A company that leases and services cleaning machines in supermarkets, hospitals and shopping centres cannot find enough night staff. It wants an autonomous floor scrubber-dryer that wets, scrubs and dries hard floors by itself, then goes back to its dock. People may walk past while it works, so it must see them, stop on contact and have a stop button. When its power is gone, one person must be able to push it away. Cleaners fill, empty and rinse it, and take off worn brushes without tools.

The docks are already installed. On the machine's middle line, their two charge contacts are centred 428 and 470 mm above the floor, the water nozzle is at 362 mm, and waste water is taken at 238 mm. Floors are indoors, at 5 to 40 °C, wet with mild detergent.

The maker has sheet metal, welding, machining, coating, electronics and assembly shops. It buys castings, forgings, extrusions, plastics and rubber by all the usual processes, and stock drives, sensors and fluid parts.

| Target | Value |
|---|---|
| Volume | 2,000 a year |
| Works cost, with tools spread over four years | 9,000 euros |
| Scrubbed width | at least 400 mm |
| Tightest turn that must be left dry | 0.35 m radius at the machine's middle |
| Clean water | at least 25 l; one fill per run |
| Run | 3 h |
| Supply | 24 V, at most 1,200 W |
| Travel speed | 1 m/s |
| Ramp in travel, full of water | 7 degrees |
| Length, width, height | at most 950, 850, 1,200 mm |
| Mass without water | at most 170 kg |
| Push on the handle | 300 N |
| Safety | IEC 63327 |

**Design reasoning**

**What the machine has to push, hold and stop**

I allow 150 kg for the machine and 54 kg for water, 204 kg in all. On a 7 degree ramp the slope takes 204 × 9.81 × sin 7° = 244 N. Rolling at 1.5% adds 30 N, so the wheels must give 274 N. The other cases are 300 N on the handle and the vacuum motor's 18 kPa inside the waste tank.

**Fitting brushes, wheels and water into 950 mm**

One disc 400 mm across would scrub the width asked for, but two of 229 mm side by side save 171 mm of length. With the single disc the machine would be 1,008 mm long. The two discs turn in opposite directions, so their side forces cancel. Their centres are 232 mm apart, which leaves 3 mm between their bristles. I rely on the bristles spreading there.

The castor leads, the discs follow, then two driven wheels, and the drying blades trail. The battery stands on the floor plate with both tanks above it. Tanks at plate level would need the battery's 148 mm as extra length, about 985 mm. The price of stacking is water 400 mm and more above the floor, so two rollers behind the axle touch down at a lean of 10 degrees.

**Wheels with nothing between them**

The blades' yoke needs the space between the wheels. A gearmotor some 150 mm long, inboard of the wheel bracket, would end about 38 mm from the middle, where the yoke's arm bracket reaches about 62 mm when it swings 20 degrees with the blades. I put a gearless motor inside each 140 mm wheel.

- Drive: 2 × 10.5 N m / 0.07 m = 300 N, against 274 N.
- Motor: 10.5 N m from a stack 108 mm across and 36 mm long asks 16 kPa of the air gap. That is high for a closed motor and needs a heat run.
- Axle: half of 204 kg, 63 mm out from the bracket, gives 63 N m. The 20 mm end with its flats and 9 mm bore sees about 85 MPa; quenched and tempered 42CrMo4 yields at 650 or more. Fatigue at its sharp shoulder has to be worked out.
- Bracket: 8 mm steel, 110 mm wide, sees about 62 MPa at the brake lead's hole.
- Brakes: 2 × 22 N m / 0.07 m = 629 N. From 1 m/s that stops 204 kg in 0.16 m, or 0.21 m with 0.05 s of delay. The drop sensors look about 0.29 m ahead of the castor. With 350 N of grip on wet tyres it takes 0.34 m, so it must scrub at 0.9 m/s at most. Down a 7 degree ramp only 629 − 244 = 385 N is left and the stop takes 0.31 m, or more if wet tyres slide. So the drivers must be set to hold it to 0.5 m/s there, where 350 N of grip stops it within 0.29 m.

A latching lever releases each brake, so a dead machine can be pushed. Latched, it could also run away on a ramp, so the levers must spring back and be held from a grip on the handle, whose pull and stroke have to be worked out, as each lever's end moves 61 mm.

**Brushes that stay flat**

A deck on one 100 mm arm would tilt 16 degrees in its 28 mm drop. Two parallel arms keep it level. A self-locking actuator lifts it through a slot, so the deck floats over bumps. Below the floor position the actuator presses a spring: 133 N of deck and up to 108 N of spring put about 24 kg on the discs. At a friction of 0.2 and a mean radius of 0.09 m each disc needs 2.2 N m; its gearmotor gives 5.3.

**Drying the inside of a turn**

In a 0.35 m turn the inner disc wets the floor to 187 mm from the turning centre. Rigid blades, 716 mm wide, would come no nearer than 226 mm and leave a wet ring of about 40 mm. So the blades swing 20 degrees each way on a pin 45 mm ahead of the axle; 10 degrees already brings their inner end to 168 mm. Springs centre them. A rope lifts the blades and goes slack on the floor, so they ride freely.

**One fill for three hours**

The jets use at least 0.6 l/min, or 108 l in 3 h. The clean tank holds about 29 l, so some 73% of the water must come back. A filter bag, a recycling pump and cartridges return it from the waste tank. That tank holds about 24 l, and a float shuts the suction at 19.

18 kPa puts about 3.8 kN on the waste tank's front. Both tanks are rotationally moulded in HDPE, 6 mm thick, with deep ribs: the process makes a closed body without a core, and its moulds are cheap. That the ribs bear the suction at 40 °C, with creep, isn't shown and has to be worked out.

**A frame without tools, a skin with them**

The cost aim splits the structure. A cast frame would need large tools and machining. Laser-cut S235 needs no tool of its own: the main 5 mm uprights stand in a 10 mm floor plate by tongues, and the openings for leads and hoses come with the cut.

The skin goes the other way. Thermoforming has cheaper tools, but gives no screw posts or wells inside. Over 8,000 machines a 100,000 euro injection mould costs 12.50 euros a piece, so the large covers are injection moulded ABS, 3 or 4 mm thick, with draft and rounded inside corners.

The handle's 300 N acts 579 mm above the shelf that carries the spine. Alone, the 5 mm channel would see about 136 MPa at its root. The rim tray ties its top to the front bulkhead and takes a share.

**Three hours from 20 kg**

Scrubbing takes 150 W for suction, 120 for brushes at their lightest load of 18 kg, 50 for wheels, 75 for electronics and 45 for brakes, contactor and pumps: 440 W. Three hours use 1,320 of the battery's 1,440 Wh. At 24 kg the brush shafts take 2 × 2.2 N m × 28 rad/s = 123 W, or some 165 W from the battery at 75% efficiency, and three hours would need about 1,450 Wh. Lead-acid at about 35 Wh/kg would weigh 41 kg and bring the machine to 176 kg. Lithium iron phosphate weighs 15, or about 20 with the 80 Ah that an aged battery needs.

**Bought parts, leads and hoses**

Motors, actuators, battery, drivers, scanner, cameras, pumps and valves are stock items. Electronics sit in a dry bay at the front. The wheel motors' leads leave through the hollow axles. Brush leads and the stretch suction hose have slack for lift and swing. The stop button drops the contactor and the board's relay, which cuts wheels, brushes, suction, lifts and water and sets the brakes. A relay keeps the dock bars dead until the machine is docked.

**Building it and getting back in**

The welded chassis gets wheels, deck and yoke from below and the vacuum motor from above, then electronics and battery. The tower, with both tanks on it, is built aside and slid on. The body's shells, handle, rim and lid come last. In service the skirts pull off magnets and the discs pull off downward. Two knobs free the blade beam. Filters lift out through the tank mouths.

**Check against the brief**

- Scrubbed width: met, 461 mm; the 3 mm middle strip is to be tested.
- Dry turn: met by geometry; the swing under real drag is to be tested.
- Clean water: met, about 29 l. One fill per run: to be tested, as it hangs on the 73% return.
- Run: met on paper only with a new battery and the brushes at 18 kg, with 8% left. Missed by a little at 24 kg, and nothing is kept for ageing. It needs 80 Ah, as 1,450 Wh / 0.8 for ageing = 1,813 Wh, and room for that has to be found. Its 1,920 Wh are only 6% more, so the draw of a run and the capacity at 5 °C must be measured before it is chosen.
- Supply: 24 V met. 1,200 W met once limits are set in the drivers. Started together, the drives would pass it for seconds, so they start in turn, within 1,200 W in all, which is 44 A at a full battery's 27 V. The wheels come last: the rest then takes up to 400 + 165 + 75 + 45 = 685 W and leaves them 515 W, while 300 N at 1 m/s is 300 W before losses.
- Speed: met, 1 m/s at 136 rpm; at most 0.9 while scrubbing, 0.5 down ramps and 0.1 near people.
- Ramp: torque just enough on paper, 281 of 300 N with the larger battery, and a rolling drag of 2.5% would use that up; the drag, the motors' heat run, and grip on a wet ramp and for braking, to be tested. Clearance missed at the ramp's foot: the raised blades hang 28 mm up and 316 mm behind the axle, so they touch the floor above 5 degrees. They must hang 45 mm up, as 316 × tan 7° = 39 mm, and squashed tyres and rough floors take a little more. Their arms now meet the floor plate at about 36 mm, and at 45 the suction elbow would touch the rear shells, so room must be made at both; the lift also needs more than its 50 mm stroke to slacken the rope.
- Size: met, 837 × 716 × about 1,060 mm; with the blades fully swung, about 865 × 760.
- Mass: met, 150 kg; about 155 with the larger battery.
- Handle: the spine holds, at 136 of 235 MPa; its joint to the shelf, a 5 mm plate under 174 N m, must be worked out, then tested.
- Pushing it without power: met on level floors, where 30 N of rolling and 47 N of lowered brushes leave 223 of 300 N for the blades' drag; missed on ramps, where latched levers leave it no brakes, until the grip on the handle is worked out.
- Dock heights: met, at 428, 470, 362 and 238 mm. Brushes without tools: met; new blades need a hexagon key for the end caps.
- People: seeing them in time is to be tested. Stop on contact missed at 1 m/s: it runs on 0.21 m, or 0.34 m on wet tyres, and the bumpers give 12 mm at most, so it must slow to 0.1 m/s near people, from which 350 N of grip stops it in 8 mm. Stop button: met.
- Filling: met, through 230 × 90 mm mouths. Emptying and rinsing: met for the waste tank; missed for the clean one, as the hand hose doesn't drain it and it needs a drain too.
- Floors at 5 to 40 °C, with detergent: to be tested, by the heat run at 40 °C and on the ABS for stress cracking.
- IEC 63327: to be tested.
- Cost: not costed, and must be before release. Sheet frame, rotational moulds and stock units serve it.
- Volume: 2,000 a year suits the chosen tools.

The model that follows doesn't have the brake grip, the higher blades, the larger battery or the clean tank's drain yet. These four hold up its release, as do the stop on contact and the sums still open.

design.py (build123d, millimetres) builds the pieces and their assembly, and ends with product, the parts list, where each made piece names the folder of its shop programs. Its other words: bodies: what moves as one, the first standing still; joins: how the copies of a body hold; joints: a tree, each at 0 in the pose drawn; stops: copies that meet at the end of a range; loops: pins that close a linkage; couples: gears, screws, belts and cables; rolls: how it runs on the floor; springs: their two ends; cables: drawn only; order: each copy with the way it comes from, and how far; show: about six seconds of the product at work; along: threaded on before the wire is fixed; carries: the load of its use; yearly: how many are made in a year; spec: the ratings, loads, sizes and flows of such a product; drives: what moves each axis; tools: tool points with their payload. Part 1 of 5:

FILE: design.py
"""Autonomous floor scrubber-dryer: two discs, trailing squeegee, hub-motor drive. It drives toward -y; the origin lies under its axle."""
import math
from functools import cache

from build123d import *


# ---------------------------------------------------------------- skin
WALL, COVER_WALL, GAP = 4, 3, 0.6  # large shells, small covers, seams
SHUT_OFF = math.tan(math.radians(3))  # lean of the faces on which a mould's halves shut
SHELL_R, COVER_R, EDGE_BREAK = WALL / 2, COVER_WALL / 2, 0.5  # inside corners of shells and covers, chamfer of cut edges
SEAM = -95  # the body is widest here, and its front and rear meet in a crease
HEM = 191  # lower edge of the shells, over the lidar slot
# A plan is (y of its end, half width, fullness, lean at the crease); rows give it at three heights.
BREAST = [(HEM, -445, 312, 2, 0.07), (590, -399, 297, 2, 0.07), (933, -328, 250, 2, 0.07)]
BACK = [(HEM, 243, 312, 2.1, 0.03), (590, 221, 297, 2.1, 0.03), (933, 184, 250, 2.26, 0.025)]
HAUNCH = [(HEM, 244, 312, 2.15, 0.02), (590, 237, 297, 2.18, 0.02), (933, 226, 250, 2.18, 0.02)]
TAIL_FOOT, TAIL_FLARE = (283, 317, 2.55, 0.01), (289, 316, 2.55, 0.01)
BASE_FOOT, BASE_CREASE, BASE_TOP = (-507, 318, 2.62, 0.03), (-498, 316, 2.62, 0.03), (-455, 312, 2.4, 0.05)
NECK_FOOT, NECK_TOP = (-337, 308, 3.6, 0.16), (-335, 307, 3.6, 0.16)
LEDGE, BASE_HEM, SKIRT_HEM = 150, 52, 32
TURNS = (0, 4, 9, 16, 26, 38, 51, 64, 77, 90, 103, 116, 129, 142, 154, 164, 171, 176, 180)
SWEEP_CENTRE, SWEEP_R = (681, 20), 970  # the arc between the orange and the dark shells, in y and z
RIM_TILT, LID_TILT = 17.8, 14
RIM = Plane((0, -87, 936)).rotated((RIM_TILT, 0, 0))
LID = Plane((0, -90, 1002)).rotated((LID_TILT, 0, 0))
RIM_T = 4
PANEL_FOOT, PANEL_HEAD, PANEL_TOP, PANEL_R, PANEL_BEVEL = 131, 90, 568, 22, 15
PANEL_SINK = (4, 14)  # under the breast, at its foot and at its head
TUB_Y, TUB_DRAFT = -366, 3  # floor of the recess behind the panel, and how much narrower it is there on each side
PANEL_BOSSES = [(side * x, y, z) for x, y, z in ((104, -400, 250), (78, -391, 400)) for side in (1, -1)]  # the panel's pegs push into grommets here
HATCH = ((96, 422), (82, 548))  # window in the tub, before the fuses
SHELL_BOSSES, SHELL_PEGS = [(side * x, z) for x, z in ((243, 430), (228, 590)) for side in (1, -1)], [(198, 760), (-198, 760)]  # the screws lie beside the tanks
BROW_CAMERA_Y, BROW_CAMERA_Z, BROW_CAMERA_D = -378, 750, 14
BROW_LAND = 1  # the brow's flanks end so high over the breast instead of in a feather edge
SIDE_SCREWS = [(286, -93, 558), (252, -250, 216)]  # x of the frame's tab, y, z
BACK_SCREW, BACK_FLAT = (54, 156, 835), 180
POCKET_Y, POCKET_Z = 186, (280, 381)
GROOVE_ARC, GROOVE_W = ((75, 526), (-30, 416), (-136, 165)), 56
GROOVE_SLOPE = 0.2
GROOVE_FLOOR = Plane((246, -30, 416), x_dir=(-GROOVE_SLOPE, 1, 0), z_dir=(1, GROOVE_SLOPE, 0))
HOSE_D, HOSE_LIFT, HOSE_RIBS, HOSE_RUN = 38, 24, 52, (0.17, 0.73)  # the ribbed run, as shares of the groove
SOCKET_Y, SOCKET_TOP, DRAIN_PORT = -127, 226, (-112, 258)
VENT_AT, VENT_SLOTS, VENT_PITCH, VENT_L, VENT_W = (-14, 287), 9, 5, 46, 2.6
DOCK_Z, DOCK_L, DOCK_H = (428, 470), 140, 22
HOOD_Z, HOOD_HALF, HOOD_SCREW_Z = (498, 562), 68, 513
FLAP_Z, FLAP_HALF = (194, 288), 58
FLAP_LAND, FLAP_HINGE, FLAP_PIN, FLAP_OPENS = 226, (232, 276), 5, 159
LAMP_Z, SONAR_Z, INLET_Z = 680, 590, 362
FILLER_Z, FILLER_L, FILLER_H = 888, 150, 48
BASE_SCREWS = [(side * x, y) for x, y in ((82, -388), (176, -352)) for side in (1, -1)]
SKIRT_MAGNETS, MAGNET_D, SKIRT_POST, SKIRT_INSIDE = [(268, -190), (255, -228), (232, -265)], 15, (306, -200), 200
BASE_SPLIT = ((216, -300), (284, -332))  # seam between base cover and side skirt
EYE_LAND, AIR_TUBES, EDGE_SWITCH_AT = 135, (42, 26), (275, -148)
EYE = Plane((129, -444, 127), x_dir=(0.91, 0.41, 0), z_dir=(0.41 * 0.77, -0.91 * 0.77, 0.64))  # floor of the left camera dish
LIDAR_Y, LIDAR_D = -368, 56
LID_TOP, LID_EDGE, LID_FOOT = (194, 212), (221, 233), (228, 251)  # half axes across and along
RIM_MOUTH, WELL, WELL_DEPTH = (238, 261), (214, 232), 55
RING_SEAT, RING_T, STRIP_T = 8, 5, 2
TRAY_SCREWS, TRAY_NOTCH = [(side * u, v) for u, v in ((45, -210), (103, 187)) for side in (1, -1)], 200
TRAY_DRAIN, TRAY_DRAIN_D = (0, -218), 12  # at the well's lowest point
SCREEN_AT, SCREEN_OPENING, BEZEL = 1, (234, 152), (274, 196)
STOP_AT, STOP_WELL, OVAL_AT, OVAL = 146, (47, 17), -146, (98, 56)
SCREEN_LAND, SCREEN_SCREWS = 15, [(side * 140, v) for v in (-55, 57) for side in (1, -1)]
LINER_DEPTH, LINER_T = 30, 2.5
LINER_SCREWS = [(side * u, v) for u, v in ((92, 106), (92, 136), (172, 0), (105, -138)) for side in (1, -1)]
LEAF_SCREWS = LINER_SCREWS[:4]
HINGE_Y, HINGE_Z, HINGE_HALF, LID_OPENS = 158, 1024, 78, 80
KNUCKLE_Z = 1001
GRIP_Z, GRIP_FLOOR, GRIP = -45, -208, (114, 49)
HANDLE = Plane((0, 227, 980)).rotated((13, 0, 0))
HANDLE_D, HANDLE_WALL = 28, 2
HANDLE_BOW, HANDLE_CORNER, HANDLE_RUNS = (700, 24.5), (55, 123), (43, 17)  # radius and angle of each bend; straights beside the corner
KEY_Z, HOUSING_Y, THROTTLE_X = 938, 216, -120
KEY_LEAD_Z = 962
HOUSING_SCREWS = [(side * 27, 931) for side in (1, -1)]
SHOULDER_SCREWS = [(side * 52, 962) for side in (1, -1)]

# ---------------------------------------------------------------- chassis
BEND_R = 1.25  # inner radius of every bend, in thicknesses
PLATE_Z, PLATE_T, TOWER_T, SPINE_T, NOSE_T, BRACKET_T = 190, 10, 5, 5, 8, 3
LUG_T, CAMERA_BRACKET_T, RETAINER_T, WINDOW_T = 6, 2, 20, 1.5
PLATE_TOP = PLATE_Z + PLATE_T
NOSE_Y, FOOT_Z, BULKHEAD_Y, SPINE_Y, SPINE_HALF, DOCK_PLATE_Y = -320, 128, -245, 156, 72, 200
WALL_X, WALL_ENDS, SHELF_Z = 168, {1: 10, -1: 32}, 396
WALL_SCREWS = [(-228, 216), (21, 216), (-229, 285)]  # the right wall comes off, and the battery slides out there
SHELF_TOP = SHELF_Z + TOWER_T
SHELF_SCREWS = [(side * x, y) for x, y in ((214, -145), (225, -32)) for side in (1, -1)]
CASTOR_Y, CASTOR_D, CASTOR_TRAIL = -405, 100, 38
RAIL_Z, RAIL_STAYS = 65, [(100, -386, 0), (166, -354, 15)]  # steel behind the front bumper; x, y and outward turn of its stays
TIP_X, TIP_ROLLER = 225, (106, 38)  # the rollers touch at a lean of 10 degrees, before the weight has passed the axle
TONGUE_HOLES = {TOWER_T: (9, 10.5), NOSE_T: (12, 14.7)}  # a plate stands in round holes for welding: its thickness, its tongue's width, the hole
TONGUES = {"Bulkhead": [(x, BULKHEAD_Y - TOWER_T / 2) for x in (190, -190)], "Left wall": [(WALL_X + TOWER_T / 2, y) for y in (-120, -15)], "Nose": [(x, NOSE_Y - NOSE_T / 2) for x in (65, -65)],
           "Flap tab": [(side * (FLAP_HALF + 1 + TOWER_T / 2), 211) for side in (1, -1)], "Tip post": [(TIP_X, 80), (-TIP_X, 80)], "Spine": [(x, SPINE_Y - SPINE_T / 2) for x in (5, -50)]}
HAND_HOLE = (110, 76, -155, 330)  # in the right wall, for the clean tank's tubes
LIDAR_SCREWS, CAMERA_BACK = [(14, -354), (-14, -354)], 19
BATTERY, BATTERY_Y, STRAP_W = (270, 148, 185), -69, 50
STRAP_SCREWS = [(-156, BATTERY_Y + v) for v in (-14, 14)]
BATTERY_STOPS = [(side * 57, BATTERY_Y + way * (BATTERY[1] / 2 + 6)) for way in (1, -1) for side in (1, -1)]
HINGE_LUG_X, LEAF_X, LEAF_T, LID_STOP_R = SPINE_HALF - SPINE_T - LUG_T, SPINE_HALF - SPINE_T + 1, 5, 17
HANDLE_T, HANDLE_LEG_Z, HANDLE_SCREWS = 6, 983, [(side * 29, z) for z in (950, 968) for side in (1, -1)]
STAY_FOOT, STAY_HEAD, STAY_X = (124, 997), (-3, 968), 55.7
DOCK_BAR_T, DOCK_BLOCK_T, DOCK_STUD_X, DOCK_SCREWS = 10, 20, 32, [(58, 449), (-58, 449)]
DOCK_WINDOW, LUG_WASHER_T, LUG_TONGUE_T = (48, 419, 480), 2, 1.2  # the bars' studs and lugs stand clear of the steel
DOCK_SENSOR_Z, INLET_SCREWS = 551, [(11, 170), (-11, 170)]
FLOOR_LEADS = [(side * x, y) for x, y in ((107, 22), (130, -295)) for side in (1, -1)] + [(204, -138), (168, -296)]  # wheels, sensors, water to the deck, the tray's drain
WALL_LEADS, BAY_LEADS, SPINE_LEADS = [(-190, 360), (-40, 270)], [(205, 355), (-205, 355)], [(0, 450), (0, DOCK_SENSOR_Z), (0, 630)]
HARNESS_SLOTS, SHELF_LEAD, LINER_LEAD = [(-30, 362), (36, 362)], (43, 135), (-55, 165)
LEAD_HOLES = {"Floor grommet": (28, 28, PLATE_T), "Wall grommet": (30, 30, TOWER_T), "Harness grommet": (48, 40, TOWER_T), "Shelf grommet": (38, 26, TOWER_T),
              "Key grommet": (18, 18, SPINE_T + HANDLE_T), "Liner grommet": (18, 18, LINER_T), "Exhaust grommet": (40, 40, PLATE_T), "Panel grommet": (12, 12, WALL)}  # length, width, wall

# ---------------------------------------------------------------- wheel drives: z runs outward from the bracket
WHEEL_D, WHEEL_X, WHEEL_BRACKET_T, WHEEL_DOWEL_D = 140, 196, 8, 10
DOWEL_HOLE, DOWEL_SLOT = 10.1, (10.2, 13)  # in the base plate: the hole places a wheel bracket, the slot sets its toe
DRUM_D, DRUM_BORE, DRUM_Z, TYRE_Z = 128, 116, (21, 88), (38, 88)
STATOR_D, STATOR_Z, STATOR_SEAT_Z, COVER_T, COVER_SCREW_R = 108, (42, 80), (52, 78), 5, 61  # a stack of 36 gives 10.5 N m at 16 kPa in the air gap
INNER_BEARING, OUTER_BEARING = (25, 47, 12, 29), (17, 35, 10, 80)  # bore, outside, width, z
AXLE_FLATS, AXLE_END, AXLE_LEADS, BRAKE_SCREW_R = 17, -26, 47, 38
STATOR_SEAT, BEARING_GRIP, END_RELIEF = 15.025, 0.01, 0.15  # the press fits, and the room that keeps the cover from clamping the bearings
DISC_Z, DISC_SEAT, DISC_SCREWS, DISC_SINK = (20.5, 26), 27.98, (37, 3), 2.6
BRAKE_D, BRAKE_SEAL, BRAKE_LEAD_R = 116, (90, 105, 27, 33), 51  # the seal's bore, outside and flanks
LEVER_R, LEVER_L, LEVER_RISE, LEVER_THROW = 72, 100, 15, 35  # the brake's hand release
SEAL_GROOVE = (56.45, 83, 85.6)  # radius and flanks, for an O-ring 112 x 2 (ISO 3601), squeezed 22%

# ---------------------------------------------------------------- brush deck and squeegee, drawn raised for travel
RAISED = 28
BRUSH_D, BRUSH_X, BRUSH_Y = 229, 116, -190
DECK_Z, DECK_T, GUARD_R, GUARD_WAIST_R, GUARD_HEM = 89, 6, 121, 5, 62
ARM_L, ARM_W, ARM_Z, ARM_REACH, BRACKET_W = 100, 66.8, (118, 168), 20, 76
BRACKET_Z = (DECK_Z + DECK_T, 182)
HUB_AF, HUB_Z, SHAFT_D, MOTOR_PITCH = 46, (62, 83), 18, 68
THRUST_D, THRUST_T, JET_D = 76, 3, 1
LIFT_Y, LIFT_Z, FORK_W, PIN_PLAY = -165, (160, 353), 18, 0.7  # the deck actuator's pins
DECK_FLOAT = 25  # how far the fork can go down the lug: 12 to the stroke's end, the rest for bumps
DECK_STROKE, SQUEEGEE_STROKE = (-40, 10), (-48, 2)  # both actuators run on past the floor
LOAD_SPRING_D, LOAD_SPRING_WIRE, LOAD_SPRING_L = 18, 2.2, LIFT_Z[0] - FORK_W / 2 - BRACKET_Z[0]
NOZZLES, GUARD_SCREWS = [(BRUSH_X, -126), (-BRUSH_X, -126)], [(side * 176, y) for y in (-230, -150) for side in (1, -1)]
KING_Y, YOKE_Y, YOKE_T, YOKE_Z, SWING = -45, -2, 6, (98, 184), 20  # the squeegee would meet the shells further out
SWING_STOP_R, SWING_STOP_D, SPRING_YOKE, SPRING_FRAME = 50, 16, (47, -72), (152, -20)
SPRING_D, SPRING_WIRE = 13, 1.6
ROPE_Y, WINCH_EYE_Z, BAIL_L, BAIL_H = 162, 205, 160, 35
BLADE_T, FRONT_NOTCHES, END_SLOT = 3, 8, (5, 20, 12, 52)  # the rear blade's end slots: width, height, distance from the end, z
REAR_BLADE, FRONT_BLADE = (316, 760, 358), (283, 1083, 336)  # y of the apex, radius and half width, at the blade's rear face
BEAM_Z, BEAM_WALL, BEAM_HALF, CAP_FROM, CARRIER_T = (46, 89), 4, 320.5, 241, 6
KNOB_X, WING_X, CAP_SCREW_X, PORT_D, ELBOW_PITCH = 82, 135, 275, 28, 54
CAP_R = 1.2  # inside the end caps, clear of the beam's corners
TRIM_WHEEL, TRIM_WHEEL_D, BLADE_SET, ELBOW_BOSS = (175, 232), 40, 3, 6  # the blades flare until the wheels touch
TRIM_Z = RAISED + BLADE_SET + TRIM_WHEEL_D / 2
RETAINER_Z, BLADE_PINS, BLADE_HOLE = BEAM_Z[1] - BEAM_WALL - RETAINER_T / 2, {"Long blade pin": (100, 32), "Short blade pin": (215, 24)}, 5  # x and length

# ---------------------------------------------------------------- tanks
TANK_WALL, TANK_R, TANK_DROP = 6, 25, 66  # their tops lie so far under the rim
CLEAN_PLAN, DIRTY_PLAN = ((175, -238), (220, -36)), ((215, -28), (150, 131))  # 29 and 24 l to the brim; the float shuts the suction at 19 l
RIB_Z, RIB_DEPTH, RIB_FLOOR = (505, 610, 715), 18, 24  # the ribs bear the suction of 18 kPa
TANK_VENT, GASKET_T, INLET_GASKET_T, SQUEEZED = (140, -12), 4, 10, 0.7
MOUTH, MOUTH_AT, NECK_SEAL = (230, 90), (-72, 116), (25, 39, 11)  # the seal's inside and outside over the mouth, and its free height
CLEAN_FEET, DIRTY_FEET = [(side * x, y) for x, y in ((140, -170), (150, -110)) for side in (1, -1)], [(side * x, y) for x, y in ((112, 14), (118, 92)) for side in (1, -1)]
CLEAN_PORTS, FILTER_PORT, DRAIN_OUTLET = [(-95, -154), (-40, -154), (-110, -197)], (0, 40), (146, 33)  # feed, return and dock inlet; recycling; drain
PROBES, PIPE_X, PIPE_Y, PIPE_D, PIPE_Z = [(-60, -197), (0, 92)], 70, 74, 40, (374, 820)
FLOAT_TURN, BAG_TURN, BAG_REACH, FILTER_REACH = -20, 200, 60, 400  # suction and inlet face opposite ends of the tank, 240 apart; the filters' handles end under the mouths
SOCKET_D, GROMMET_LIP = PIPE_D + 0.1, 4  # a solvent-cement socket for 40 mm PVC pipe, EN 1452
INLET_TOP = SHELF_TOP - GROMMET_LIP - SQUEEZED * INLET_GASKET_T
PORT_HOLE, DRAIN_HOLE, INSERT_HEAD, PIPE_HOLE, TANK_SLIDE = 24, 32, 32, 48, 34  # the dirty tank slides back under the tray's seat
SUCTION_HOLE, EXHAUST_X, OUTLET = (-184, 102), 181, (42, 104)  # the vacuum motor's outlet lies so far behind its axis and over its feet
DRAIN_BARB, DRAIN_BORE, SPOUT_AT = 25, 21, (194, 238)  # y and z of the spout behind the rear flap

# ---------------------------------------------------------------- bought units on the frame: seat and screw holes
FRONT_BAY = lambda x, z: Plane((x, BULKHEAD_Y - TOWER_T, z), x_dir=(1, 0, 0), z_dir=(0, -1, 0))
FLANK = lambda side, y, z: Plane((side * (WALL_X + TOWER_T), y, z), x_dir=(0, side, 0), z_dir=(side, 0, 0))
FLOOR = lambda x, y: Plane((x, y, PLATE_TOP))
UNDER_RAIL = lambda side: Plane((side * 140, -465, RAIL_Z), x_dir=(1, 0, 0), z_dir=(0, 0, -1)).rotated((0, 0, side * 22))
TRIP_AT, FUSES_AT, FUSE_LID_D = (-128, 158), (68, 485), 104  # the trip switch's toggle hangs through the plate, under the tail
UNITS = {
    "Wheel driver": ([FRONT_BAY(-72, 282)], [(-58, -38), (58, -38), (-58, 38), (58, 38)]),
    "Brush and vacuum driver": ([FRONT_BAY(72, 282)], [(-58, -38), (58, -38), (-58, 38), (58, 38)]),
    "Converter": ([FRONT_BAY(-98, 380)], [(-33, 0), (33, 0)]),
    "Contactor": ([FRONT_BAY(102, 385)], [(-28, 0), (28, 0)]),
    "Fuse block": ([FRONT_BAY(*FUSES_AT)], [(0, -52), (0, 52)]),
    "Computer": ([FRONT_BAY(0, 655)], [(-98, -45), (98, -45), (-98, 45), (98, 45)]),
    "Router": ([FRONT_BAY(0, 756)], [(-56, 0), (56, 0)]),
    "Bumper switch": ([FRONT_BAY(200, 262)], [(0, -34), (0, 34)]),
    "Pump": ([FLANK(1, -178, 304).rotated((180, 0, 0)), FLOOR(-62, 78).rotated((0, 0, 90))], [(-10, -33), (-10, 33)]),
    "Feed valve": ([FLANK(1, -66, 350)], [(0, -26), (0, 26)]),
    "Hose union": ([FLANK(1, *DRAIN_PORT)], [(-14, -26), (14, -26)]),
    "Drain valve": ([FLOOR(*DRAIN_OUTLET)], [(26, 24), (50, 24)]),
    "Drain spout": ([FLOOR(0, SPOUT_AT[0])], [(-26, 0), (-46, 0)]),
    "Dock relay": ([FLOOR(215, -68)], [(-22, 0), (22, 0)]),
    "Drop sensor": ([UNDER_RAIL(1), UNDER_RAIL(-1)], [(-20, 0), (20, 0)]),
    "Trip switch": ([FLOOR(*TRIP_AT)], [(-27, 0), (27, 0)]),
    "Charge socket": ([FLOOR(232, SOCKET_Y)], [(0, -10), (0, 10)]),
    "Speaker": ([FLOOR(278, -6), FLOOR(-278, -6).rotated((0, 0, 180))], [(0, -20), (0, 20)]),
    "RFID reader": ([Plane((-122, -358, FOOT_Z), x_dir=(1, 0, 0), z_dir=(0, 0, -1))], [(-30, 0), (30, 0)]),
}
EAR_T = 3
BOARD, BOARD_SEAT, BOARD_HOLES, STANDOFF = (170, 110, 1.6), FRONT_BAY(-58, 485), [(-80, -50), (80, -50), (-80, 50), (80, 50)], 10
BOARD_ROW, BOARD_INPUTS = 47, ("STOP", "KEY", "THROTTLE", "CLEAN_LEVEL", "DIRTY_LEVEL", "SONAR", "DOCK", "BUMPER", "DROP_LEFT", "DROP_RIGHT", "DECK_HALL", "SQUEEGEE_HALL")
BOARD_OUTPUTS = {"LAMP": -54, "DOCK_RELAY": -43, "CONTACTOR": -32, "LIGHT_STRIP": -15, "FEED_PUMP": 3, "FILTER_PUMP": 14, "FEED_VALVE": 25, "DRAIN_VALVE": 36, "DECK": 51, "SQUEEGEE": 67}
BOARD_PLUGS = {"SUPPLY": (-68, BOARD_ROW - 1), "EDGE_LEFT": (30, -22), "EDGE_RIGHT": (42, -22), "CAN_COMPUTER": (76, 0), "CAN_DRIVERS": (76, -11), "CAN_BATTERY": (76, -22),
               **{name: (u, BOARD_ROW) for name, u in BOARD_OUTPUTS.items()}, **{name: (-68 + 12.5 * k, -BOARD_ROW) for k, name in enumerate(BOARD_INPUTS)}}
BOX_HALF, BOX_Z, BOX_DEPTH = 148, (226, 552), 78
BOX_SCREWS = [(side * (BOX_HALF + 10), z) for z in (260, 520) for side in (1, -1)]
VACUUM_D, VACUUM_FEET_R, MOUNT_H = 120, 50, 15
HOIST_SCREWS, HOIST_TONGUES = [(-46, 322), (6, 322)], [(x, ROPE_Y - 20 - TOWER_T / 2) for x in (-50, 16)]

# ================================================================ construction helpers
X, Y, Z = Vector(1, 0, 0), Vector(0, 1, 0), Vector(0, 0, 1)


def at_x(x):
    """Sketch plane with coordinates (y, z); it extrudes toward +x."""
    return Plane((x, 0, 0), x_dir=Y, z_dir=X)


def at_y(y):
    """Sketch plane with coordinates (x, z); it extrudes forward, toward -y."""
    return Plane((0, y, 0), x_dir=X, z_dir=-Y)


def at_z(z):
    return Plane((0, 0, z))


def outline(*corners):
    """A face through corners (u, v) or (u, v, radius)."""
    points, arcs = [Vector(c[0], c[1]) for c in corners], []
    for k, (p, corner) in enumerate(zip(points, corners)):
        r = corner[2] if len(corner) > 2 else 0
        a, b = (points[k - 1] - p).normalized(), (points[(k + 1) % len(points)] - p).normalized()
        half = math.acos(a.dot(b)) / 2
        arcs.append((p + a * r / math.tan(half), p + (a + b).normalized() * (r / math.sin(half) - r), p + b * r / math.tan(half)) if r else (p,))
    edges = []
    for arc, after in zip(arcs, arcs[1:] + arcs[:1]):
        edges += [Edge.make_three_point_arc(*arc)] if len(arc) > 1 else []
        edges += [Edge.make_line(arc[-1], after[0])] if (arc[-1] - after[0]).length > 1e-6 else []
    face = Face(Wire(edges))
    return face if face.normal_at().Z > 0 else -face


def both_sides(*corners):
    """An outline that is symmetric about u = 0, from the corners of its right half."""
    return outline(*corners, *[(-c[0], *c[1:]) for c in reversed(corners) if c[0]])


def oblong(u0, u1, v0, v1, r=0):
    return outline((u0, v0, r), (u1, v0, r), (u1, v1, r), (u0, v1, r))


def stadium(length, width, u=0, v=0):
    return oblong(u - length / 2, u + length / 2, v - width / 2, v + width / 2, min(length, width) / 2)


def oval(half_axes, grow=0):
    return Face(Wire([Edge.make_ellipse(half_axes[0] + grow, half_axes[1] + grow)]))


def prism(plane, face, amount):
    return Solid.extrude(plane * face, plane.z_dir * amount)


def block(x0, x1, y0, y1, z0, z1):
    return Solid.make_box(x1 - x0, y1 - y0, z1 - z0, Plane((x0, y0, z0)))


def taper(*sections):
    """A drafted body, straight from one (plane, face) to the next."""
    return Solid.make_loft([(plane * face).outer_wire() for plane, face in sections], ruled=True)


def rod(start, way, d, length, d_end=None):
    plane = Plane(start, z_dir=way)
    return Solid.make_cone(d / 2, d_end / 2, length, plane) if d_end else Solid.make_cylinder(d / 2, length, plane)


def boss(land, way, d, length):
    """A boss that grows from its land toward the wall, with 1 degree of draft."""
    return rod(land, way, d, length, d + length * 0.035)


def screw_post(land, way, d, hole, length):
    """A boss that is cored down to the wall."""
    return boss(land, way, d, length).cut(rod(Vector(land) - Vector(way), way, hole + 0.1, length + 2, hole + 0.1 - 0.02 * (length + 2)))


def strip(points, t):
    """The section of sheet bent along these corners of its middle line."""
    line, left, right = [Vector(*p) for p in points], [], []
    for k, p in enumerate(line):
        a, b = [Z.cross(line[j + 1] - line[j]).normalized() for j in (max(k - 1, 0), min(k, len(line) - 2))]
        out, turn = (a + b) * (t / 2 / (1 + a.dot(b))), a.cross(b).Z
        for side, corners in ((1, left), (-1, right)):
            corners.append((p.X + side * out.X, p.Y + side * out.Y, BEND_R * t + t * (side * turn < 0) if abs(turn) > 1e-6 else 0))
    return outline(*left, *reversed(right))


def punch(points, d):
    """Round holes in the sketch at hand."""
    with Locations(*points):
        Circle(d / 2, mode=Mode.SUBTRACT)


def holes(plane, points, d, depth=12):
    return [rod(plane.from_local_coords((*p, -depth)), plane.z_dir, d, 2 * depth) for p in points]


def blind(mouth, way, d, depth):
    """A drilled hole with its point."""
    return rod(mouth, way, d, depth).fuse(Solid.make_cone(d / 2, 0, 0.3 * d, Plane(Vector(mouth) + Vector(way) * depth, z_dir=way)))


def round_pattern(r, count, start=0):
    return [(r * math.cos(a), r * math.sin(a)) for a in (math.radians(start + 360 * k / count) for k in range(count))]


def grid(u, v, at=(0, 0)):
    return [(at[0] + a * u / 2, at[1] + b * v / 2) for b in (1, -1) for a in (1, -1)]


def turned(*profile):
    """A round piece from its half section (radius, z) or (radius, z, corner radius)."""
    with BuildPart() as part:
        with BuildSketch(Plane.XZ):
            add(outline(*profile))
        revolve(axis=Axis.Z)
    return part.part


def bush(bore, outside, z0, z1):
    return turned((bore / 2, z0), (outside / 2, z0), (outside / 2, z1), (bore / 2, z1))


def cut_from(solid, *tools):
    """What is left of a body; its largest lump, if the tools free offcuts."""
    return max(solid.cut(*tools).solids(), key=lambda s: s.volume)


def moulding(form, hollow):
    """A moulded piece: its outer form less the hollow that the core leaves."""
    with BuildPart() as part:
        add(form)
        for tool in hollow if isinstance(hollow, tuple) else [hollow]:
            add(tool, mode=Mode.SUBTRACT)
    return part.part


def rounded(body, r, *planes):
    """The body with a radius on the edges that lie in these planes."""
    return body.fillet(r, [e for e in body.edges() if any(all(abs(plane.to_local_coords(e @ t).Z) < 0.001 for t in (0, 0.4, 1)) for plane in planes)])


def flanged(body, flange, r, face):
    """A body and its flange as one, with a radius at the root on this face of the flange."""
    whole = body.fuse(flange).solid()
    land = whole.faces().filter_by(face).sort_by_distance(face.origin).filter_by(lambda f: abs(face.to_local_coords(f.center()).Z) < 0.001)[0]
    return whole.fillet(r, land.inner_wires().edges())


def hollowed(room, r, *walls, where=lambda p: True):
    """A room less the walls that stand in it, with a radius where they meet it."""
    rest = cut_from(room, *walls)
    return rest.fillet(r, [e for e in new_edges(room, *walls, combined=rest) if where(e.center())])


def mirrored(shape):
    return shape.mirror(Plane.YZ)


# ================================================================ the skin's surfaces
def plan_at(plan, z):
    if isinstance(plan, tuple):
        return plan
    weights = [math.prod((z - other[0]) / (row[0] - other[0]) for other in plan if other is not row) for row in plan]
    return [sum(w * row[k] for w, row in zip(weights, plan)) for k in range(1, 5)]


def spot(plan, turn, level):
    """The point of a plan so many degrees round from the left crease, at the height level(y)."""
    c, s, y = math.cos(math.radians(turn)), abs(math.sin(math.radians(turn))), SEAM
    for _ in range(12):
        z = level(y) if callable(level) else level
        end, half, n, lean = plan_at(plan, z)
        r = (abs(c) ** n + s ** n) ** (-1 / n)
        x, y = half * r * c * (1 - lean * r * s), SEAM + (end - SEAM) * r * s
    return Vector(x, y, z)


def skin_y(plan, x, z):
    """Where the skin lies along y, at x and z."""
    low, high = 0, 90
    for _ in range(30):
        turn = (low + high) / 2
        low, high = (turn, high) if spot(plan, turn, z).X > abs(x) else (low, turn)
    return spot(plan, turn, z).Y


def ring(front, rear, level):
    """Points once round the body: along the back from the left crease, and home along the breast."""
    return [spot(rear, t, level) for t in TURNS] + [spot(front, t, level) for t in TURNS[-2:0:-1]]


def ring_wire(points):
    n = len(TURNS)
    return Wire([Edge.make_spline(half, parameters=[t / 180 for t in TURNS]) for half in (points[:n], points[n - 1:] + points[:1])])


def sunk(rings, wall):
    """The same rings one wall further in; the first and the last move only sideways, and past the ends."""
    out = []
    for k, points in enumerate(rings):
        row = []
        for i, p in enumerate(points):
            before, after = p - points[i - 1], points[(i + 1) % len(points)] - p
            along = before * (after.length / before.length) + after * (before.length / after.length)
            along = Y * p.X if abs(p.Y - SEAM) < 1e-6 else along
            a, b = [along.cross(rings[j + 1][i] - rings[j][i]).normalized() for j in (max(k - 1, 0), min(k, len(rings) - 2))]
            if 0 < k < len(rings) - 1:
                row.append(p - (a + b) * (wall / (1 + a.dot(b))))
            else:
                flat = Vector(a.X, a.Y, 0)
                row.append(p - flat * (wall / flat.length ** 2) + Z * math.copysign(1, wall) * (2 if k else -2))
        out.append(row)
    return out


def blend(before, crease, after, reach):
    """Three rings that round a crease, from so far before it to so far after."""
    rows = []
    for a, p, b in zip(before, crease, after):
        s = 1 / math.hypot(1 / reach, 3 / (a - p).length, 3 / (b - p).length)
        start, end = p + (a - p).normalized() * s, p + (b - p).normalized() * s
        rows.append((start, (start + p * 2 + end) / 4, end))
    return [list(points) for points in zip(*rows)]


def skin(rings, wall=0, creases=None):
    """The solid through the rings, smooth from one crease to the next; creases gives the reach of each one's blend. With a wall, the room inside it."""
    rings, wires, stops = sunk(rings, wall) if wall else rings, [], [0]
    for k, points in enumerate(rings):
        stops += [len(wires), len(wires) + 2] * (k in (creases or {}))
        wires += map(ring_wire, blend(*rings[k - 1:k + 2], creases[k]) if k in (creases or {}) else [points])
    stops.append(len(wires) - 1)
    faces = [f for a, b in zip(stops, stops[1:]) for f in Shell.make_loft(wires[a:b + 1], ruled=b == a + 1).faces()]
    return Solid(Shell([*faces, Face(wires[0]), Face(wires[-1])])).fix()


def ramp(y, y0, y1):
    t = min(max((y - y0) / (y1 - y0), 0), 1)
    return t * t * (3 - 2 * t)


@cache
def hull(wall=0):
    return skin([ring(BREAST, BACK, z) for z in (HEM, 400, 610, 820, 1030)], wall)


@cache
def tail(wall=0):
    """The dark body: skirt, flare, haunch, the step that fades toward the sides, and the back."""
    step = lambda y: 548 - 0.5 * (230 - max(y, SEAM)) - 0.0015 * (230 - max(y, SEAM)) ** 2
    flare = lambda y: 133 + 38 * (max(y - SEAM, 0) / (TAIL_FLARE[0] - SEAM)) ** 3
    between = lambda a, b, t: lambda y: a(y) + (b(y) - a(y)) * t
    low, high = lambda y: step(y) - 16, lambda y: step(y) + 18
    rings = [ring((-445, *TAIL_FOOT[1:]), TAIL_FOOT, 20), ring((-445, *TAIL_FLARE[1:]), TAIL_FLARE, flare)]
    rings += [ring(BREAST, HAUNCH, between(lambda y: HEM - 1, low, t)) for t in (0, 0.5, 1)]
    rings += [ring(BREAST, BACK, between(high, lambda y: 880, t)) for t in (0, 1 / 3, 2 / 3, 1)]
    return skin(rings, wall, creases={1: 4, 2: 16, 4: 12, 5: 16})


@cache
def base(wall=0):
    """Base cover and side skirts as one body: wall, chamfer, ledge and the neck behind the lidar slot."""
    ledge = lambda y: LEDGE + 30 * ramp(y, -190, -100)
    rings = [ring(BASE_FOOT, (283, 318, 2.55, 0.01), 25), ring(BASE_CREASE, TAIL_FLARE, lambda y: 114 + 21 * ramp(y, -560, -250)),
             ring(BASE_TOP, (245, 312, 2.2, 0.02), ledge), ring(NECK_FOOT, (240, 308, 2.2, 0.02), lambda y: ledge(y) + 4 * ramp(y, -300, -100)),
             ring(NECK_TOP, (238, 307, 2.2, 0.02), PLATE_Z)]
    return skin(rings, wall, creases={1: 8, 2: 16, 3: 6})


def above(plane, height=0):
    return prism(plane.offset(height), oblong(-900, 900, -900, 900), 900)


def sweep_disc(grow=0):
    """All that lies behind and under the arc where the dark shells end."""
    return rod((-400, *SWEEP_CENTRE), X, 2 * (SWEEP_R + grow), 800)


# ================================================================ orange shells
def draped(face, depth):
    """An outline in x and z laid on the breast, depth(z) under it."""
    lay = lambda p: Vector(p.X, skin_y(BREAST, p.X, p.Y) + depth(p.Y), p.Y)
    return Wire([Edge.make_spline([lay(e @ (k / 6)) for k in range(7)], parameters=[k / 6 for k in range(7)]) for e in face.outer_wire().order_edges()])


def panel_outline(grow, foot=170):
    return both_sides((PANEL_FOOT + 2 + grow, foot), (PANEL_HEAD + grow, PANEL_TOP + grow, PANEL_R + grow))


def panel_sink(z):
    return PANEL_SINK[0] + (PANEL_SINK[1] - PANEL_SINK[0]) * (z - HEM) / (PANEL_TOP - HEM)


def tub_lip(wall=0):
    return draped(panel_outline(wall, 168), lambda z: panel_sink(z) + wall * 0.8)


def recess(wall=0):
    """The bevelled recess for the panel, and the tub behind it."""
    flat = lambda grow, y, foot: Wire([Edge.make_spline([Vector((e @ (k / 6)).X, y, (e @ (k / 6)).Y) for k in range(7)], parameters=[k / 6 for k in range(7)])
                                       for e in panel_outline(grow, foot).outer_wire().order_edges()])
    wires = [flat(PANEL_BEVEL + 8 + wall, -480, 160), draped(panel_outline(PANEL_BEVEL + 3 + wall / 2, 164), lambda z: wall - 0.2 * panel_sink(z)),
             tub_lip(wall), flat(wall - TUB_DRAFT, TUB_Y + wall, 170)]
    floor, bosses = at_y(TUB_Y + wall), [rounded(boss(Vector(p) + Y * wall, Y, 25 - 2 * wall, 42), COVER_R, at_y(p[1] + wall)) for p in PANEL_BOSSES]
    return hollowed(rounded(Solid.make_loft(wires, ruled=True), SHELL_R + wall, floor), COVER_R, *bosses)


def brow(wall=0):
    """The camera brow: its profile turned about an axis parallel to the rim's and 46 in front of it, between two flaring flanks."""
    axis = RIM.shift_origin(RIM.from_local_coords((0, -46, 0)))
    profile = outline((150, -140), (287 - wall, -140), (294 - wall, -31 - wall * 0.7, 9 - wall), (218, 2 - wall * 1.1), (150, 2 - wall * 1.1))
    crown = Solid.revolve(Plane(axis.origin, x_dir=X, z_dir=-axis.y_dir) * profile, -180, Axis(axis.origin, axis.z_dir))
    flanks = taper(*[(at_y(y), both_sides((low - wall * 1.3, z + wall, r - wall), (low + 32 - wall * 1.3, 895))) for y, low, z, r in ((-412, 38, 738, 22), (-280, 142, 724, 34))])
    body = (crown & flanks).solid()
    ridges = [e for e in body.edges() if e.geom_type == GeomType.BSPLINE and e.center().Y < -300 and any(f.geom_type in (GeomType.CONE, GeomType.TORUS) for f in body.faces() if e in f.edges())]
    return body.fillet(7 - wall, ridges)


def brow_dish(wall=0):
    face = Plane((0, -389, 778), x_dir=X, z_dir=(0, -0.92, -0.39))
    floor = face.offset(-5 - wall)
    return rounded(taper((floor, stadium(62 + wall, 15 + wall)), (face.offset(4), stadium(84 + 2 * wall, 37 + 2 * wall))), SHELL_R + wall, floor)


@cache
def front_shell_form():
    return cut_from(hull(), above(RIM, -RIM_T), block(-400, 400, SEAM - GAP / 2, 400, 0, 1100), recess())


@cache
def front_shell_hollow():
    lands = [(x, BULKHEAD_Y - TOWER_T, z) for x, z in SHELL_BOSSES] + [(x, BULKHEAD_Y + 1, z) for x, z in SHELL_PEGS]
    walls, lip = (recess(WALL) & block(-300, 300, -500, 0, PLATE_TOP + 3, 700)).solid(), tub_lip(WALL)
    walls = walls.fillet(SHELL_R, [e for e in walls.edges() if lip.distance_to(e @ 0.5) < 0.01])
    room = cut_from(hollowed(hull(WALL), SHELL_R, walls, where=lambda p: p.Z > PLATE_TOP + 4), *[screw_post(p, -Y, 8, 3.3, 60) for p in lands])
    hatch = prism(at_y(TUB_Y + WALL + 1), both_sides(*[(*corner, 10) for corner in HATCH]), WALL + 2)
    return room, sweep_disc(GAP), [hatch] + [rod(Vector(p) - Y, Y, LEAD_HOLES["Panel grommet"][0], 6) for p in PANEL_BOSSES] + [rod((0, -400, BROW_CAMERA_Z), Y, BROW_CAMERA_D, 40)]


def make_front_shell():
    return moulding(front_shell_form(), front_shell_hollow())


@cache
def brow_form():
    return cut_from(brow(), above(RIM, -RIM_T), brow_dish())


@cache
def brow_hollow():
    foot = (hull(-BROW_LAND).faces().sort_by(Axis.Y)[0] & brow()).face()
    feather = cut_from(block(-200, 200, -420, -270, 700, 900), Solid.extrude(Pos(0, 100, 0) * foot, -Y * 250))
    return hollowed(brow(WALL), SHELL_R, brow_dish(WALL)), hull(), feather, rod((0, -400, BROW_CAMERA_Z), Y, BROW_CAMERA_D + 0.5, 40)


def make_brow():
    """A cover of its own on the breast, located by the camera's barrel."""
    return moulding(brow_form(), brow_hollow())


@cache
def panel_skin(wall=0, run_on=0):
    rows = [(z, end + panel_sink(z) + wall, *rest) for z, end, *rest in BREAST]
    return skin([ring(rows, BACK, z) for z in (HEM - wall - run_on, 400, 610 + wall + run_on)])


@cache
def front_panel_form():
    return (panel_skin() & prism(at_y(TUB_Y), panel_outline(-2), 120)).solid()


@cache
def front_panel_hollow():
    return cut_from(panel_skin(COVER_WALL), *[screw_post(Vector(p) + Y * 8, -Y, 8.4, 4.5, 26) for p in PANEL_BOSSES])


def make_front_panel():
    """The hatch: it is pulled off by its lower edge."""
    return moulding(front_panel_form(), front_panel_hollow())


def screw_well(land, way, wall=0, d=11.5):
    """A well for a screw's head over a frame tab; with a wall, the boss round it."""
    return rod(Vector(land) + Vector(way) * (0 if wall else 3), way, d + 2 * wall, 60, d + 2 * wall + 2.5)


@cache
def shoulder_form():
    wells = [screw_well((x, SPINE_Y, z), Y) for x, z in SHOULDER_SCREWS]
    return cut_from(hull(), above(RIM, -RIM_T), sweep_disc(GAP), block(-400, 400, -500, SEAM + GAP / 2, 0, 1100), *wells)


@cache
def shoulder_hollow():
    lands = [(x, SPINE_Y, z) for x, z in SHOULDER_SCREWS]
    windows = [oblong(-42, 42, 914, 1040), oblong(-HINGE_HALF - 9, HINGE_HALF + 9, HANDLE_LEG_Z - 2, 1050, 4), stadium(FILLER_L - 24, FILLER_H - 18, 0, FILLER_Z)]
    room = cut_from(hull(WALL), *[screw_well(p, Y, 2.4) for p in lands])
    return room, [prism(at_y(230), w, 110) for w in windows] + [rod(Vector(p) - Y, Y, 5.5, 6) for p in lands]


def make_shoulder():
    return moulding(shoulder_form(), shoulder_hollow())


@cache
def filler_flap_form():
    return (hull(-3) & prism(at_y(230), stadium(FILLER_L, FILLER_H, 0, FILLER_Z), 70)).solid()


@cache
def filler_flap_hollow():
    slits = [stadium(112, 2.5, 0, FILLER_Z)] + [stadium(2.5, 20, x, FILLER_Z) for x in (-30, 0, 30)]
    return hull(), [prism(at_y(240), s, 90) for s in slits]


def make_filler_flap():
    return moulding(filler_flap_form(), filler_flap_hollow())


# ================================================================ dark shells
def side_pocket(y, z0, z1, x0, wall=0, r=10, draft=4):
    """A flat let into the back from x0 outward."""
    return taper(*[(at_x(x), oblong(y - g, 330, z0 - g, z1 + g, r + g)) for x, g in ((x0 - wall, wall), (x0 + 230, wall + draft))])


def screw_pocket(wall=0, draft=2.5):
    """The flat for the back screw; its drafted floor passes through the screw's seat."""
    x, _, z = BACK_SCREW
    return side_pocket(BACK_FLAT + (7 + wall) * draft / (230 + wall), z - 8, z + 8, x - 7, wall, 3, draft)


def groove(wall=0):
    """The bed of the drain hose."""
    def slot(width):
        with BuildSketch() as sketch:
            SlotArc(Edge.make_three_point_arc(*GROOVE_ARC), width)
        return sketch.face()
    body = taper((at_x(200), slot(GROOVE_W - 10 + 2 * wall)), (at_x(340), slot(GROOVE_W + 6 + 2 * wall))) & above(GROOVE_FLOOR, -wall)
    foot = Plane((290, 0, HEM - 4)).rotated((0, 185, 0))
    return cut_from(rounded(body.solid(), SHELL_R + wall, GROOVE_FLOOR.offset(-wall)), above(foot, wall))


def latch_recess(wall=0):
    shape = lambda g: outline((-95 - g, 108 + g), (-50 + g / 2, 108 + g, 5 + g), (-12 + 1.8 * g, 56 - g, 5 + g), (-95 - g, 56 - g))
    return taper((at_x(299 - wall), shape(wall - 3)), (at_x(325), shape(wall + 2)))


@cache
def rear_shell_form(left):
    tools = [side_pocket(POCKET_Y, *POCKET_Z, -5), latch_recess(), screw_pocket(), *[screw_well(p, X) for p in SIDE_SCREWS]]
    return cut_from(tail(), block(-400, 0, -600, 400, 0, 1100), *tools, *([groove()] if left else []))

def back_windows():
    """The half windows on the middle line, with 1 degree of draft toward the back: dock bars, hood, flap, lamp, sonar and inlet."""
    flared = lambda y0, shape: taper(*[(at_y(y), shape((y - FLAP_LAND) * math.tan(math.radians(1)))) for y in (y0, 320)])
    windows = [flared(DOCK_PLATE_Y, lambda g: oblong(-10, DOCK_L / 2 + 2 + g, z - DOCK_H / 2 - 2 - g, z + DOCK_H / 2 + 2 + g, 5 + g)) for z in DOCK_Z]
    windows += [flared(DOCK_PLATE_Y, lambda g: hood_outline(1 + g)), flared(211, lambda g: oblong(-10, FLAP_HALF + TOWER_T + 2 + g, FLAP_Z[0] - 1 - g, POCKET_Z[0] + 5 + g))]
    rounds = [(skin_y(BACK, 0, LAMP_Z), LAMP_Z, 17), (skin_y(BACK, 0, SONAR_Z), SONAR_Z, 23), (POCKET_Y, INLET_Z, 27)]
    return windows + [boss((0, y - 2 * WALL, z), Y, d - 0.2, 140) for y, z, d in rounds]


def cove(room, wall, r, over, count=60):
    """The bead that rounds the root of a wall over a height, where that root runs across the creases of the skin."""
    root = Wire([e for e in new_edges(room, wall, combined=cut_from(room, wall)) if e.center().Z > over])
    sections = []
    for p in (root @ (k / count) for k in range(count + 1)):
        a, b = [body.faces().sort_by_distance(p)[0].normal_at(p) for body in (room, wall)]
        up, out = (b * a.dot(b) - a).normalized(), (b - a * a.dot(b)).normalized()
        arc = [p + (up * 1.5 - b / 4) * r, p + (up + out) * r * 0.4, p + (out * 1.5 + a / 4) * r]
        sections.append(Wire([Edge.make_three_point_arc(*arc), *Wire.make_polygon([arc[2], p + (a - b) * r * 0.8, arc[0]], close=False).edges()]))
    return Solid.make_loft(sections)


@cache
def rear_shell_hollow(left):
    room = hollowed(tail(WALL), SHELL_R, side_pocket(POCKET_Y, *POCKET_Z, -5, WALL), where=lambda p: p.X > 0)
    room = cut_from(room, latch_recess(WALL), screw_pocket(WALL), *[screw_well(p, X, 2.4) for p in SIDE_SCREWS], *([groove(WALL)] if left else []))
    room = cut_from(room, cove(tail(WALL), groove(WALL), SHELL_R, HEM - 3)) if left else room
    side = outline((-400, HEM), (SEAM + GAP, HEM), (SEAM + GAP, 130, 4), (-24, SKIRT_HEM), (119, SKIRT_HEM, 20), (133, 132, 28), (190, 146, 150), (310, 170), (310, 900), (-400, 900))
    beyond = cut_from(block(-20, 380, -560, 340, 0, 920), prism(at_x(-30), side, 420) & sweep_disc())
    windows = back_windows() + [prism(at_x(280), stadium(VENT_L, VENT_W, VENT_AT[0] + 2 * k, VENT_AT[1] + VENT_PITCH * k), 50) for k in range(VENT_SLOTS)]
    windows += [rod(Vector(p) - X, X, 5.5, 6) for p in SIDE_SCREWS]
    windows += [rod(drain_port() - X * 40, X, HOSE_D + 2, 45), prism(at_x(235), oblong(SOCKET_Y - 19, SOCKET_Y + 19, 180, SOCKET_TOP + 1), 45)] if left else []
    return room, beyond, windows


def rear_shell_holes(left):
    """Drilled after moulding, as (mouth, way in, diameter): back screw, hose clips and blanking cap."""
    holes = [(Vector(BACK_SCREW[0], BACK_FLAT, BACK_SCREW[2]), -Y, 5.5)]
    return holes + ([(p.origin, -p.z_dir, 6) for p in clip_seats()] + [(cap_seat().origin, -cap_seat().z_dir, 22)] if left else [])


def rear_shell(left):
    with BuildPart() as part:
        add(moulding(rear_shell_form(left), rear_shell_hollow(left)))
        add([rod(mouth - way * 2, way, d, 9) for mouth, way, d in rear_shell_holes(left)], mode=Mode.SUBTRACT)
        if not left:
            mirror(about=Plane.YZ, mode=Mode.REPLACE)
    return part.part


def make_left_rear_shell():
    return rear_shell(True)


def make_right_rear_shell():
    return rear_shell(False)


def hose_path(lift=0):
    """The groove's middle line on its floor, from its head down."""
    origin = GROOVE_FLOOR.offset(lift).origin
    return Edge.make_three_point_arc(*[(origin.X - GROOVE_SLOPE * (y - origin.Y), y, z) for y, z in GROOVE_ARC])


def drain_port():
    return Vector((hose_path(HOSE_LIFT) @ (HOSE_RUN[1] + 0.045)).X, *DRAIN_PORT)


def clip_seats():
    path = hose_path(HOSE_LIFT)
    return [Plane(path @ t - GROOVE_FLOOR.z_dir * HOSE_LIFT, x_dir=path % t, z_dir=GROOVE_FLOOR.z_dir) for t in (0.24, 0.43, 0.65)]


def cap_seat():
    p, right, up = spot(BACK, 58, 582), spot(BACK, 59, 582), spot(BACK, 58, 587)
    return Plane(p, x_dir=right - p, z_dir=(right - p).cross(up - p))


def hood_outline(grow=0):
    return both_sides((HOOD_HALF - 12 + grow, HOOD_Z[0] - grow, 22 + grow), (HOOD_HALF + grow, HOOD_Z[1] + grow, 4 + grow))


def hood_body(wall=0):
    profile = outline((0, 480), (88 - wall, 480), (106 - wall, 530 - wall / 2, 4), (76 - wall, 543 - 0.7 * wall), (76 - wall, 570), (0, 570))
    crown = Solid.revolve(Plane((0, 146, 0), x_dir=X, z_dir=-Y) * profile, 180, Axis((0, 146, 0), Z))
    return crown & taper((at_y(DOCK_PLATE_Y - wall), hood_outline(-wall)), (at_y(260), hood_outline(-1.5 - wall)))


@cache
def sensor_hood_form():
    return cut_from(hood_body(), screw_well((0, DOCK_PLATE_Y, HOOD_SCREW_Z), Y, d=9))


@cache
def sensor_hood_hollow():
    room = hood_body(2.5).solid()
    room = cut_from(room.fillet(COVER_R, [e for e in room.edges() if e.length > HOOD_HALF and e.center().Y > DOCK_PLATE_Y]), screw_well((0, DOCK_PLATE_Y, HOOD_SCREW_Z), Y, 2, 9))
    return room.fuse(rod((0, DOCK_PLATE_Y - 1, HOOD_SCREW_Z), Y, 4.5, 6), prism(at_y(240), oblong(-21, 21, 545, 557, 2), 35))


def make_sensor_hood():
    return moulding(sensor_hood_form(), sensor_hood_hollow())


def flap_body(wall=0):
    crown = rod((0, 246 - 300, 150), Z, 2 * (300 - wall), 200)
    return crown & taper(*[(at_y(y), oblong(-FLAP_HALF + g, FLAP_HALF - g, FLAP_Z[0] + g, FLAP_Z[1] - g, 5)) for y, g in ((FLAP_LAND - wall, wall), (256, wall + 0.6))])


@cache
def rear_flap_form():
    return flap_body().solid()


@cache
def rear_flap_hollow():
    room = flap_body(2.5).solid()
    return room.fillet(COVER_R, room.faces().sort_by(Axis.Y)[-1].edges())


def flap_holes():
    return [(Vector(side * FLAP_HALF, *FLAP_HINGE), -X * side, FLAP_PIN + 0.3) for side in (1, -1)]


def make_rear_flap():
    """It hangs over the drain spout and shuts by its weight; the dock lifts it."""
    return drilled(moulding(rear_flap_form(), rear_flap_hollow()), *flap_holes())


# ================================================================ base cover, side skirts, bumpers
def ahead_of_split(grow):
    (x0, y0), (x1, y1) = BASE_SPLIT
    return prism(at_z(0), both_sides((x0 - (x1 - x0), 2 * y0 - y1 + grow), (x1 + (x1 - x0), 2 * y1 - y0 + grow), (x1 + (x1 - x0), -600)), 300)


def eye_dish(wall=0):
    return rounded(taper((EYE.offset(-wall), stadium(72 + wall, 24 + wall)), (EYE.offset(24), stadium(134 + 2 * wall, 80 + 2 * wall, 0, 6))), COVER_R + wall, EYE.offset(-wall))


def eye_bosses():
    """Lands under the ledge for the left camera's bracket."""
    return [Vector(*tuple(EYE.origin + EYE.x_dir * u + Z.cross(EYE.x_dir) * 45)[:2], EYE_LAND) for u in (-16, 16)]


def pair(shapes):
    return [s for shape in shapes for s in (shape, mirrored(shape))]


@cache
def base_cover_form():
    body = base() & ahead_of_split(-1) & block(-400, 400, -600, 0, BASE_HEM, PLATE_Z - 1)
    return cut_from(body, *pair([eye_dish()]), *[rod((x, y, LEDGE - 3), Z, 11, 6, 11.4) for x, y in BASE_SCREWS])


@cache
def base_cover_hollow():
    room = hollowed(base(COVER_WALL), COVER_R, *pair([eye_dish(COVER_WALL)]), *[boss((x, y, FOOT_Z + NOSE_T), Z, 13, 20) for x, y in BASE_SCREWS])
    room = cut_from(room, *pair([screw_post(p, Z, 8, 3.3, 20) for p in eye_bosses()]))
    window = taper(*[(Plane(EYE.origin + Z * z, EYE.x_dir, EYE.z_dir), stadium(64 + g, 19 + g)) for z, g in ((-9, 0.4), (5, -0.4))])
    return room, [rod((x, y, FOOT_Z), Z, 6.9, 22, 6.4) for x, y in BASE_SCREWS] + [rod((0, LIDAR_Y, FOOT_Z), Z, LIDAR_D + 2, 30), *pair([window])]


def drilled(piece, *holes):
    """A moulding with the holes (mouth, way in, diameter) that are drilled across its pull."""
    with BuildPart() as part:
        add(piece)
        add([rod(mouth - way * 2, way, d, 9) for mouth, way, d in holes], mode=Mode.SUBTRACT)
    return part.part


def air_hole(turn):
    """Where a bumper's air tube goes in through the wall, so many degrees round from the crease."""
    at = lambda t: spot(wall_plan(BASE_HEM + 10), t, BASE_HEM + 9)
    return at(turn), (at(turn + 1) - at(turn - 1)).cross(Z).normalized(), 6


def make_base_cover():
    return drilled(moulding(base_cover_form(), base_cover_hollow()), air_hole(AIR_TUBES[0]))


def under_skirt():
    return prism(at_x(150), outline((-410, 0), (0, 0), (0, SKIRT_HEM - 2), (-330, BASE_HEM), (-410, BASE_HEM)), 210)


@cache
def side_skirt_form():
    side = outline((-400, 25), (-22, 25), (SEAM - 0.5, 129), (SEAM - 4.5, 200), (-400, 200))
    return cut_from(base() & prism(at_x(SKIRT_INSIDE), side, 150), ahead_of_split(1), under_skirt())


@cache
def side_skirt_hollow():
    flange = prism(at_z(PLATE_Z - COVER_WALL), outline((190, -340), (340, -340), (340, -60), (274, -60), (274, -125), (250, -205), (215, -268), (190, -275)), 10)
    room = hollowed(base(COVER_WALL), COVER_R, flange, where=lambda p: abs(p.Z - (PLATE_Z - COVER_WALL)) < 0.01)
    return room.fuse(*[rod((x, y, PLATE_Z - 5), Z, MAGNET_D + 0.1, 10) for x, y in SKIRT_MAGNETS])


def make_left_skirt():
    """It hangs on magnets and leans on a post. Pulled off by the recess behind it, and its switch unplugged, it bares the brush and the brake's lever."""
    return drilled(moulding(side_skirt_form(), side_skirt_hollow()), air_hole(AIR_TUBES[1]))


def make_right_skirt():
    return drilled(moulding(mirrored(side_skirt_form()), mirrored(side_skirt_hollow())), air_hole(180 - AIR_TUBES[1]))


def make_magnet():
    return turned((0, 0), (MAGNET_D / 2, 0), (MAGNET_D / 2, COVER_WALL), (0, COVER_WALL))


def bumper(stations):
    """Rubber edge through points on the base's wall, in the order of the breast."""
    ways = [stations[min(k + 1, len(stations) - 1)] - stations[max(k - 1, 0)] for k in range(len(stations))]
    section = outline((-0.8, 0), (12, 0, 8), (12, 19, 8), (-0.8, 19))
    with BuildPart() as part:
        loft([Plane(p, x_dir=Z.cross(w), z_dir=Vector(w.X, w.Y)) * section for p, w in zip(stations, ways)])
    return part.part


def wall_plan(z):
    t = (z - 25) / 100
    return tuple(a + (b - a) * t for a, b in zip(BASE_FOOT, BASE_CREASE))


def make_front_bumper():
    return bumper([spot(wall_plan(BASE_HEM + 10), 33.2 + k * 7.1, BASE_HEM) for k in range(17)])


def side_bumper_stations():
    level = lambda y: BASE_HEM - (y + 330) * (BASE_HEM - SKIRT_HEM + 2) / 330
    return [spot((283, 317.5, 2.55, 0.01), 8, level)] + [spot(wall_plan(55), t, level) for t in (0, 7.5, 15, 22.5, 30)]


def make_left_bumper():
    return bumper(side_bumper_stations())


def make_right_bumper():
    with BuildPart() as part:
        add(mirrored(make_left_bumper()))
    return part.part


# ================================================================ rim and lid (in the planes RIM and LID)
def rim_wire(height, inset=0):
    level = lambda y: RIM.origin.Z + (y - RIM.origin.Y) * math.tan(math.radians(RIM_TILT)) - RIM_T / math.cos(math.radians(RIM_TILT))
    points = [RIM.to_local_coords(p) for p in ring(BREAST, BACK, level)]
    return ring_wire([Vector(p.X, p.Y) * (1 - inset / math.hypot(p.X, p.Y)) + Z * height for p in points])


def rim_well(wall=0):
    steps = [(2, RIM_MOUTH, 0.3), (-RING_SEAT - wall, RIM_MOUTH, 0)]
    seat, floor = at_z(-RING_SEAT - wall), at_z(-WELL_DEPTH - wall)
    upper = rounded(taper(*[(at_z(z), oval(size, g + wall)) for z, size, g in steps]), COVER_R + wall / 2, seat)
    lower = rounded(taper((at_z(-5), oval(WELL, wall)), (floor, oval(WELL, wall - 5))), COVER_R + wall, floor)
    return flanged(lower, upper, COVER_R, seat)


@cache
def rim_tray_form():
    """Seen from below: the tub under the rim."""
    flange = Solid.make_loft([rim_wire(-RIM_T), rim_wire(-RIM_T / 2, 0.3), rim_wire(0, 2.2)], ruled=True)
    return flanged(rim_well(COVER_WALL) & block(-300, 300, -300, 300, -100, -1), flange, COVER_R, at_z(-RIM_T))


@cache
def rim_tray_hollow():
    mouths = [prism(at_z(-70), stadium(MOUTH[0] + NECK_SEAL[0], MOUTH[1] + NECK_SEAL[0], 0, v), 20) for v in MOUTH_AT]
    mouths += holes(at_z(-WELL_DEPTH), [TRAY_DRAIN], TRAY_DRAIN_D + 0.1, 5)
    return rim_well(), [block(-HINGE_HALF - 9, HINGE_HALF + 9, TRAY_NOTCH, 300, -80, 10), *mouths, *holes(at_z(-WELL_DEPTH), TRAY_SCREWS, 5.5, 5)]


def make_rim_tray():
    return moulding(rim_tray_form(), rim_tray_hollow())


def make_neck_seal():
    """It joins a tank's mouth to the tray, so that what is spilt or runs over goes to the tray's drain. It is drawn free, and squeezed from 11 to 8."""
    inside, outside, t = NECK_SEAL
    with BuildPart() as part:
        with BuildSketch():
            SlotOverall(MOUTH[0] + outside, MOUTH[1] + outside)
            SlotOverall(MOUTH[0] + inside, MOUTH[1] + inside, mode=Mode.SUBTRACT)
        extrude(amount=t)
    return part.part
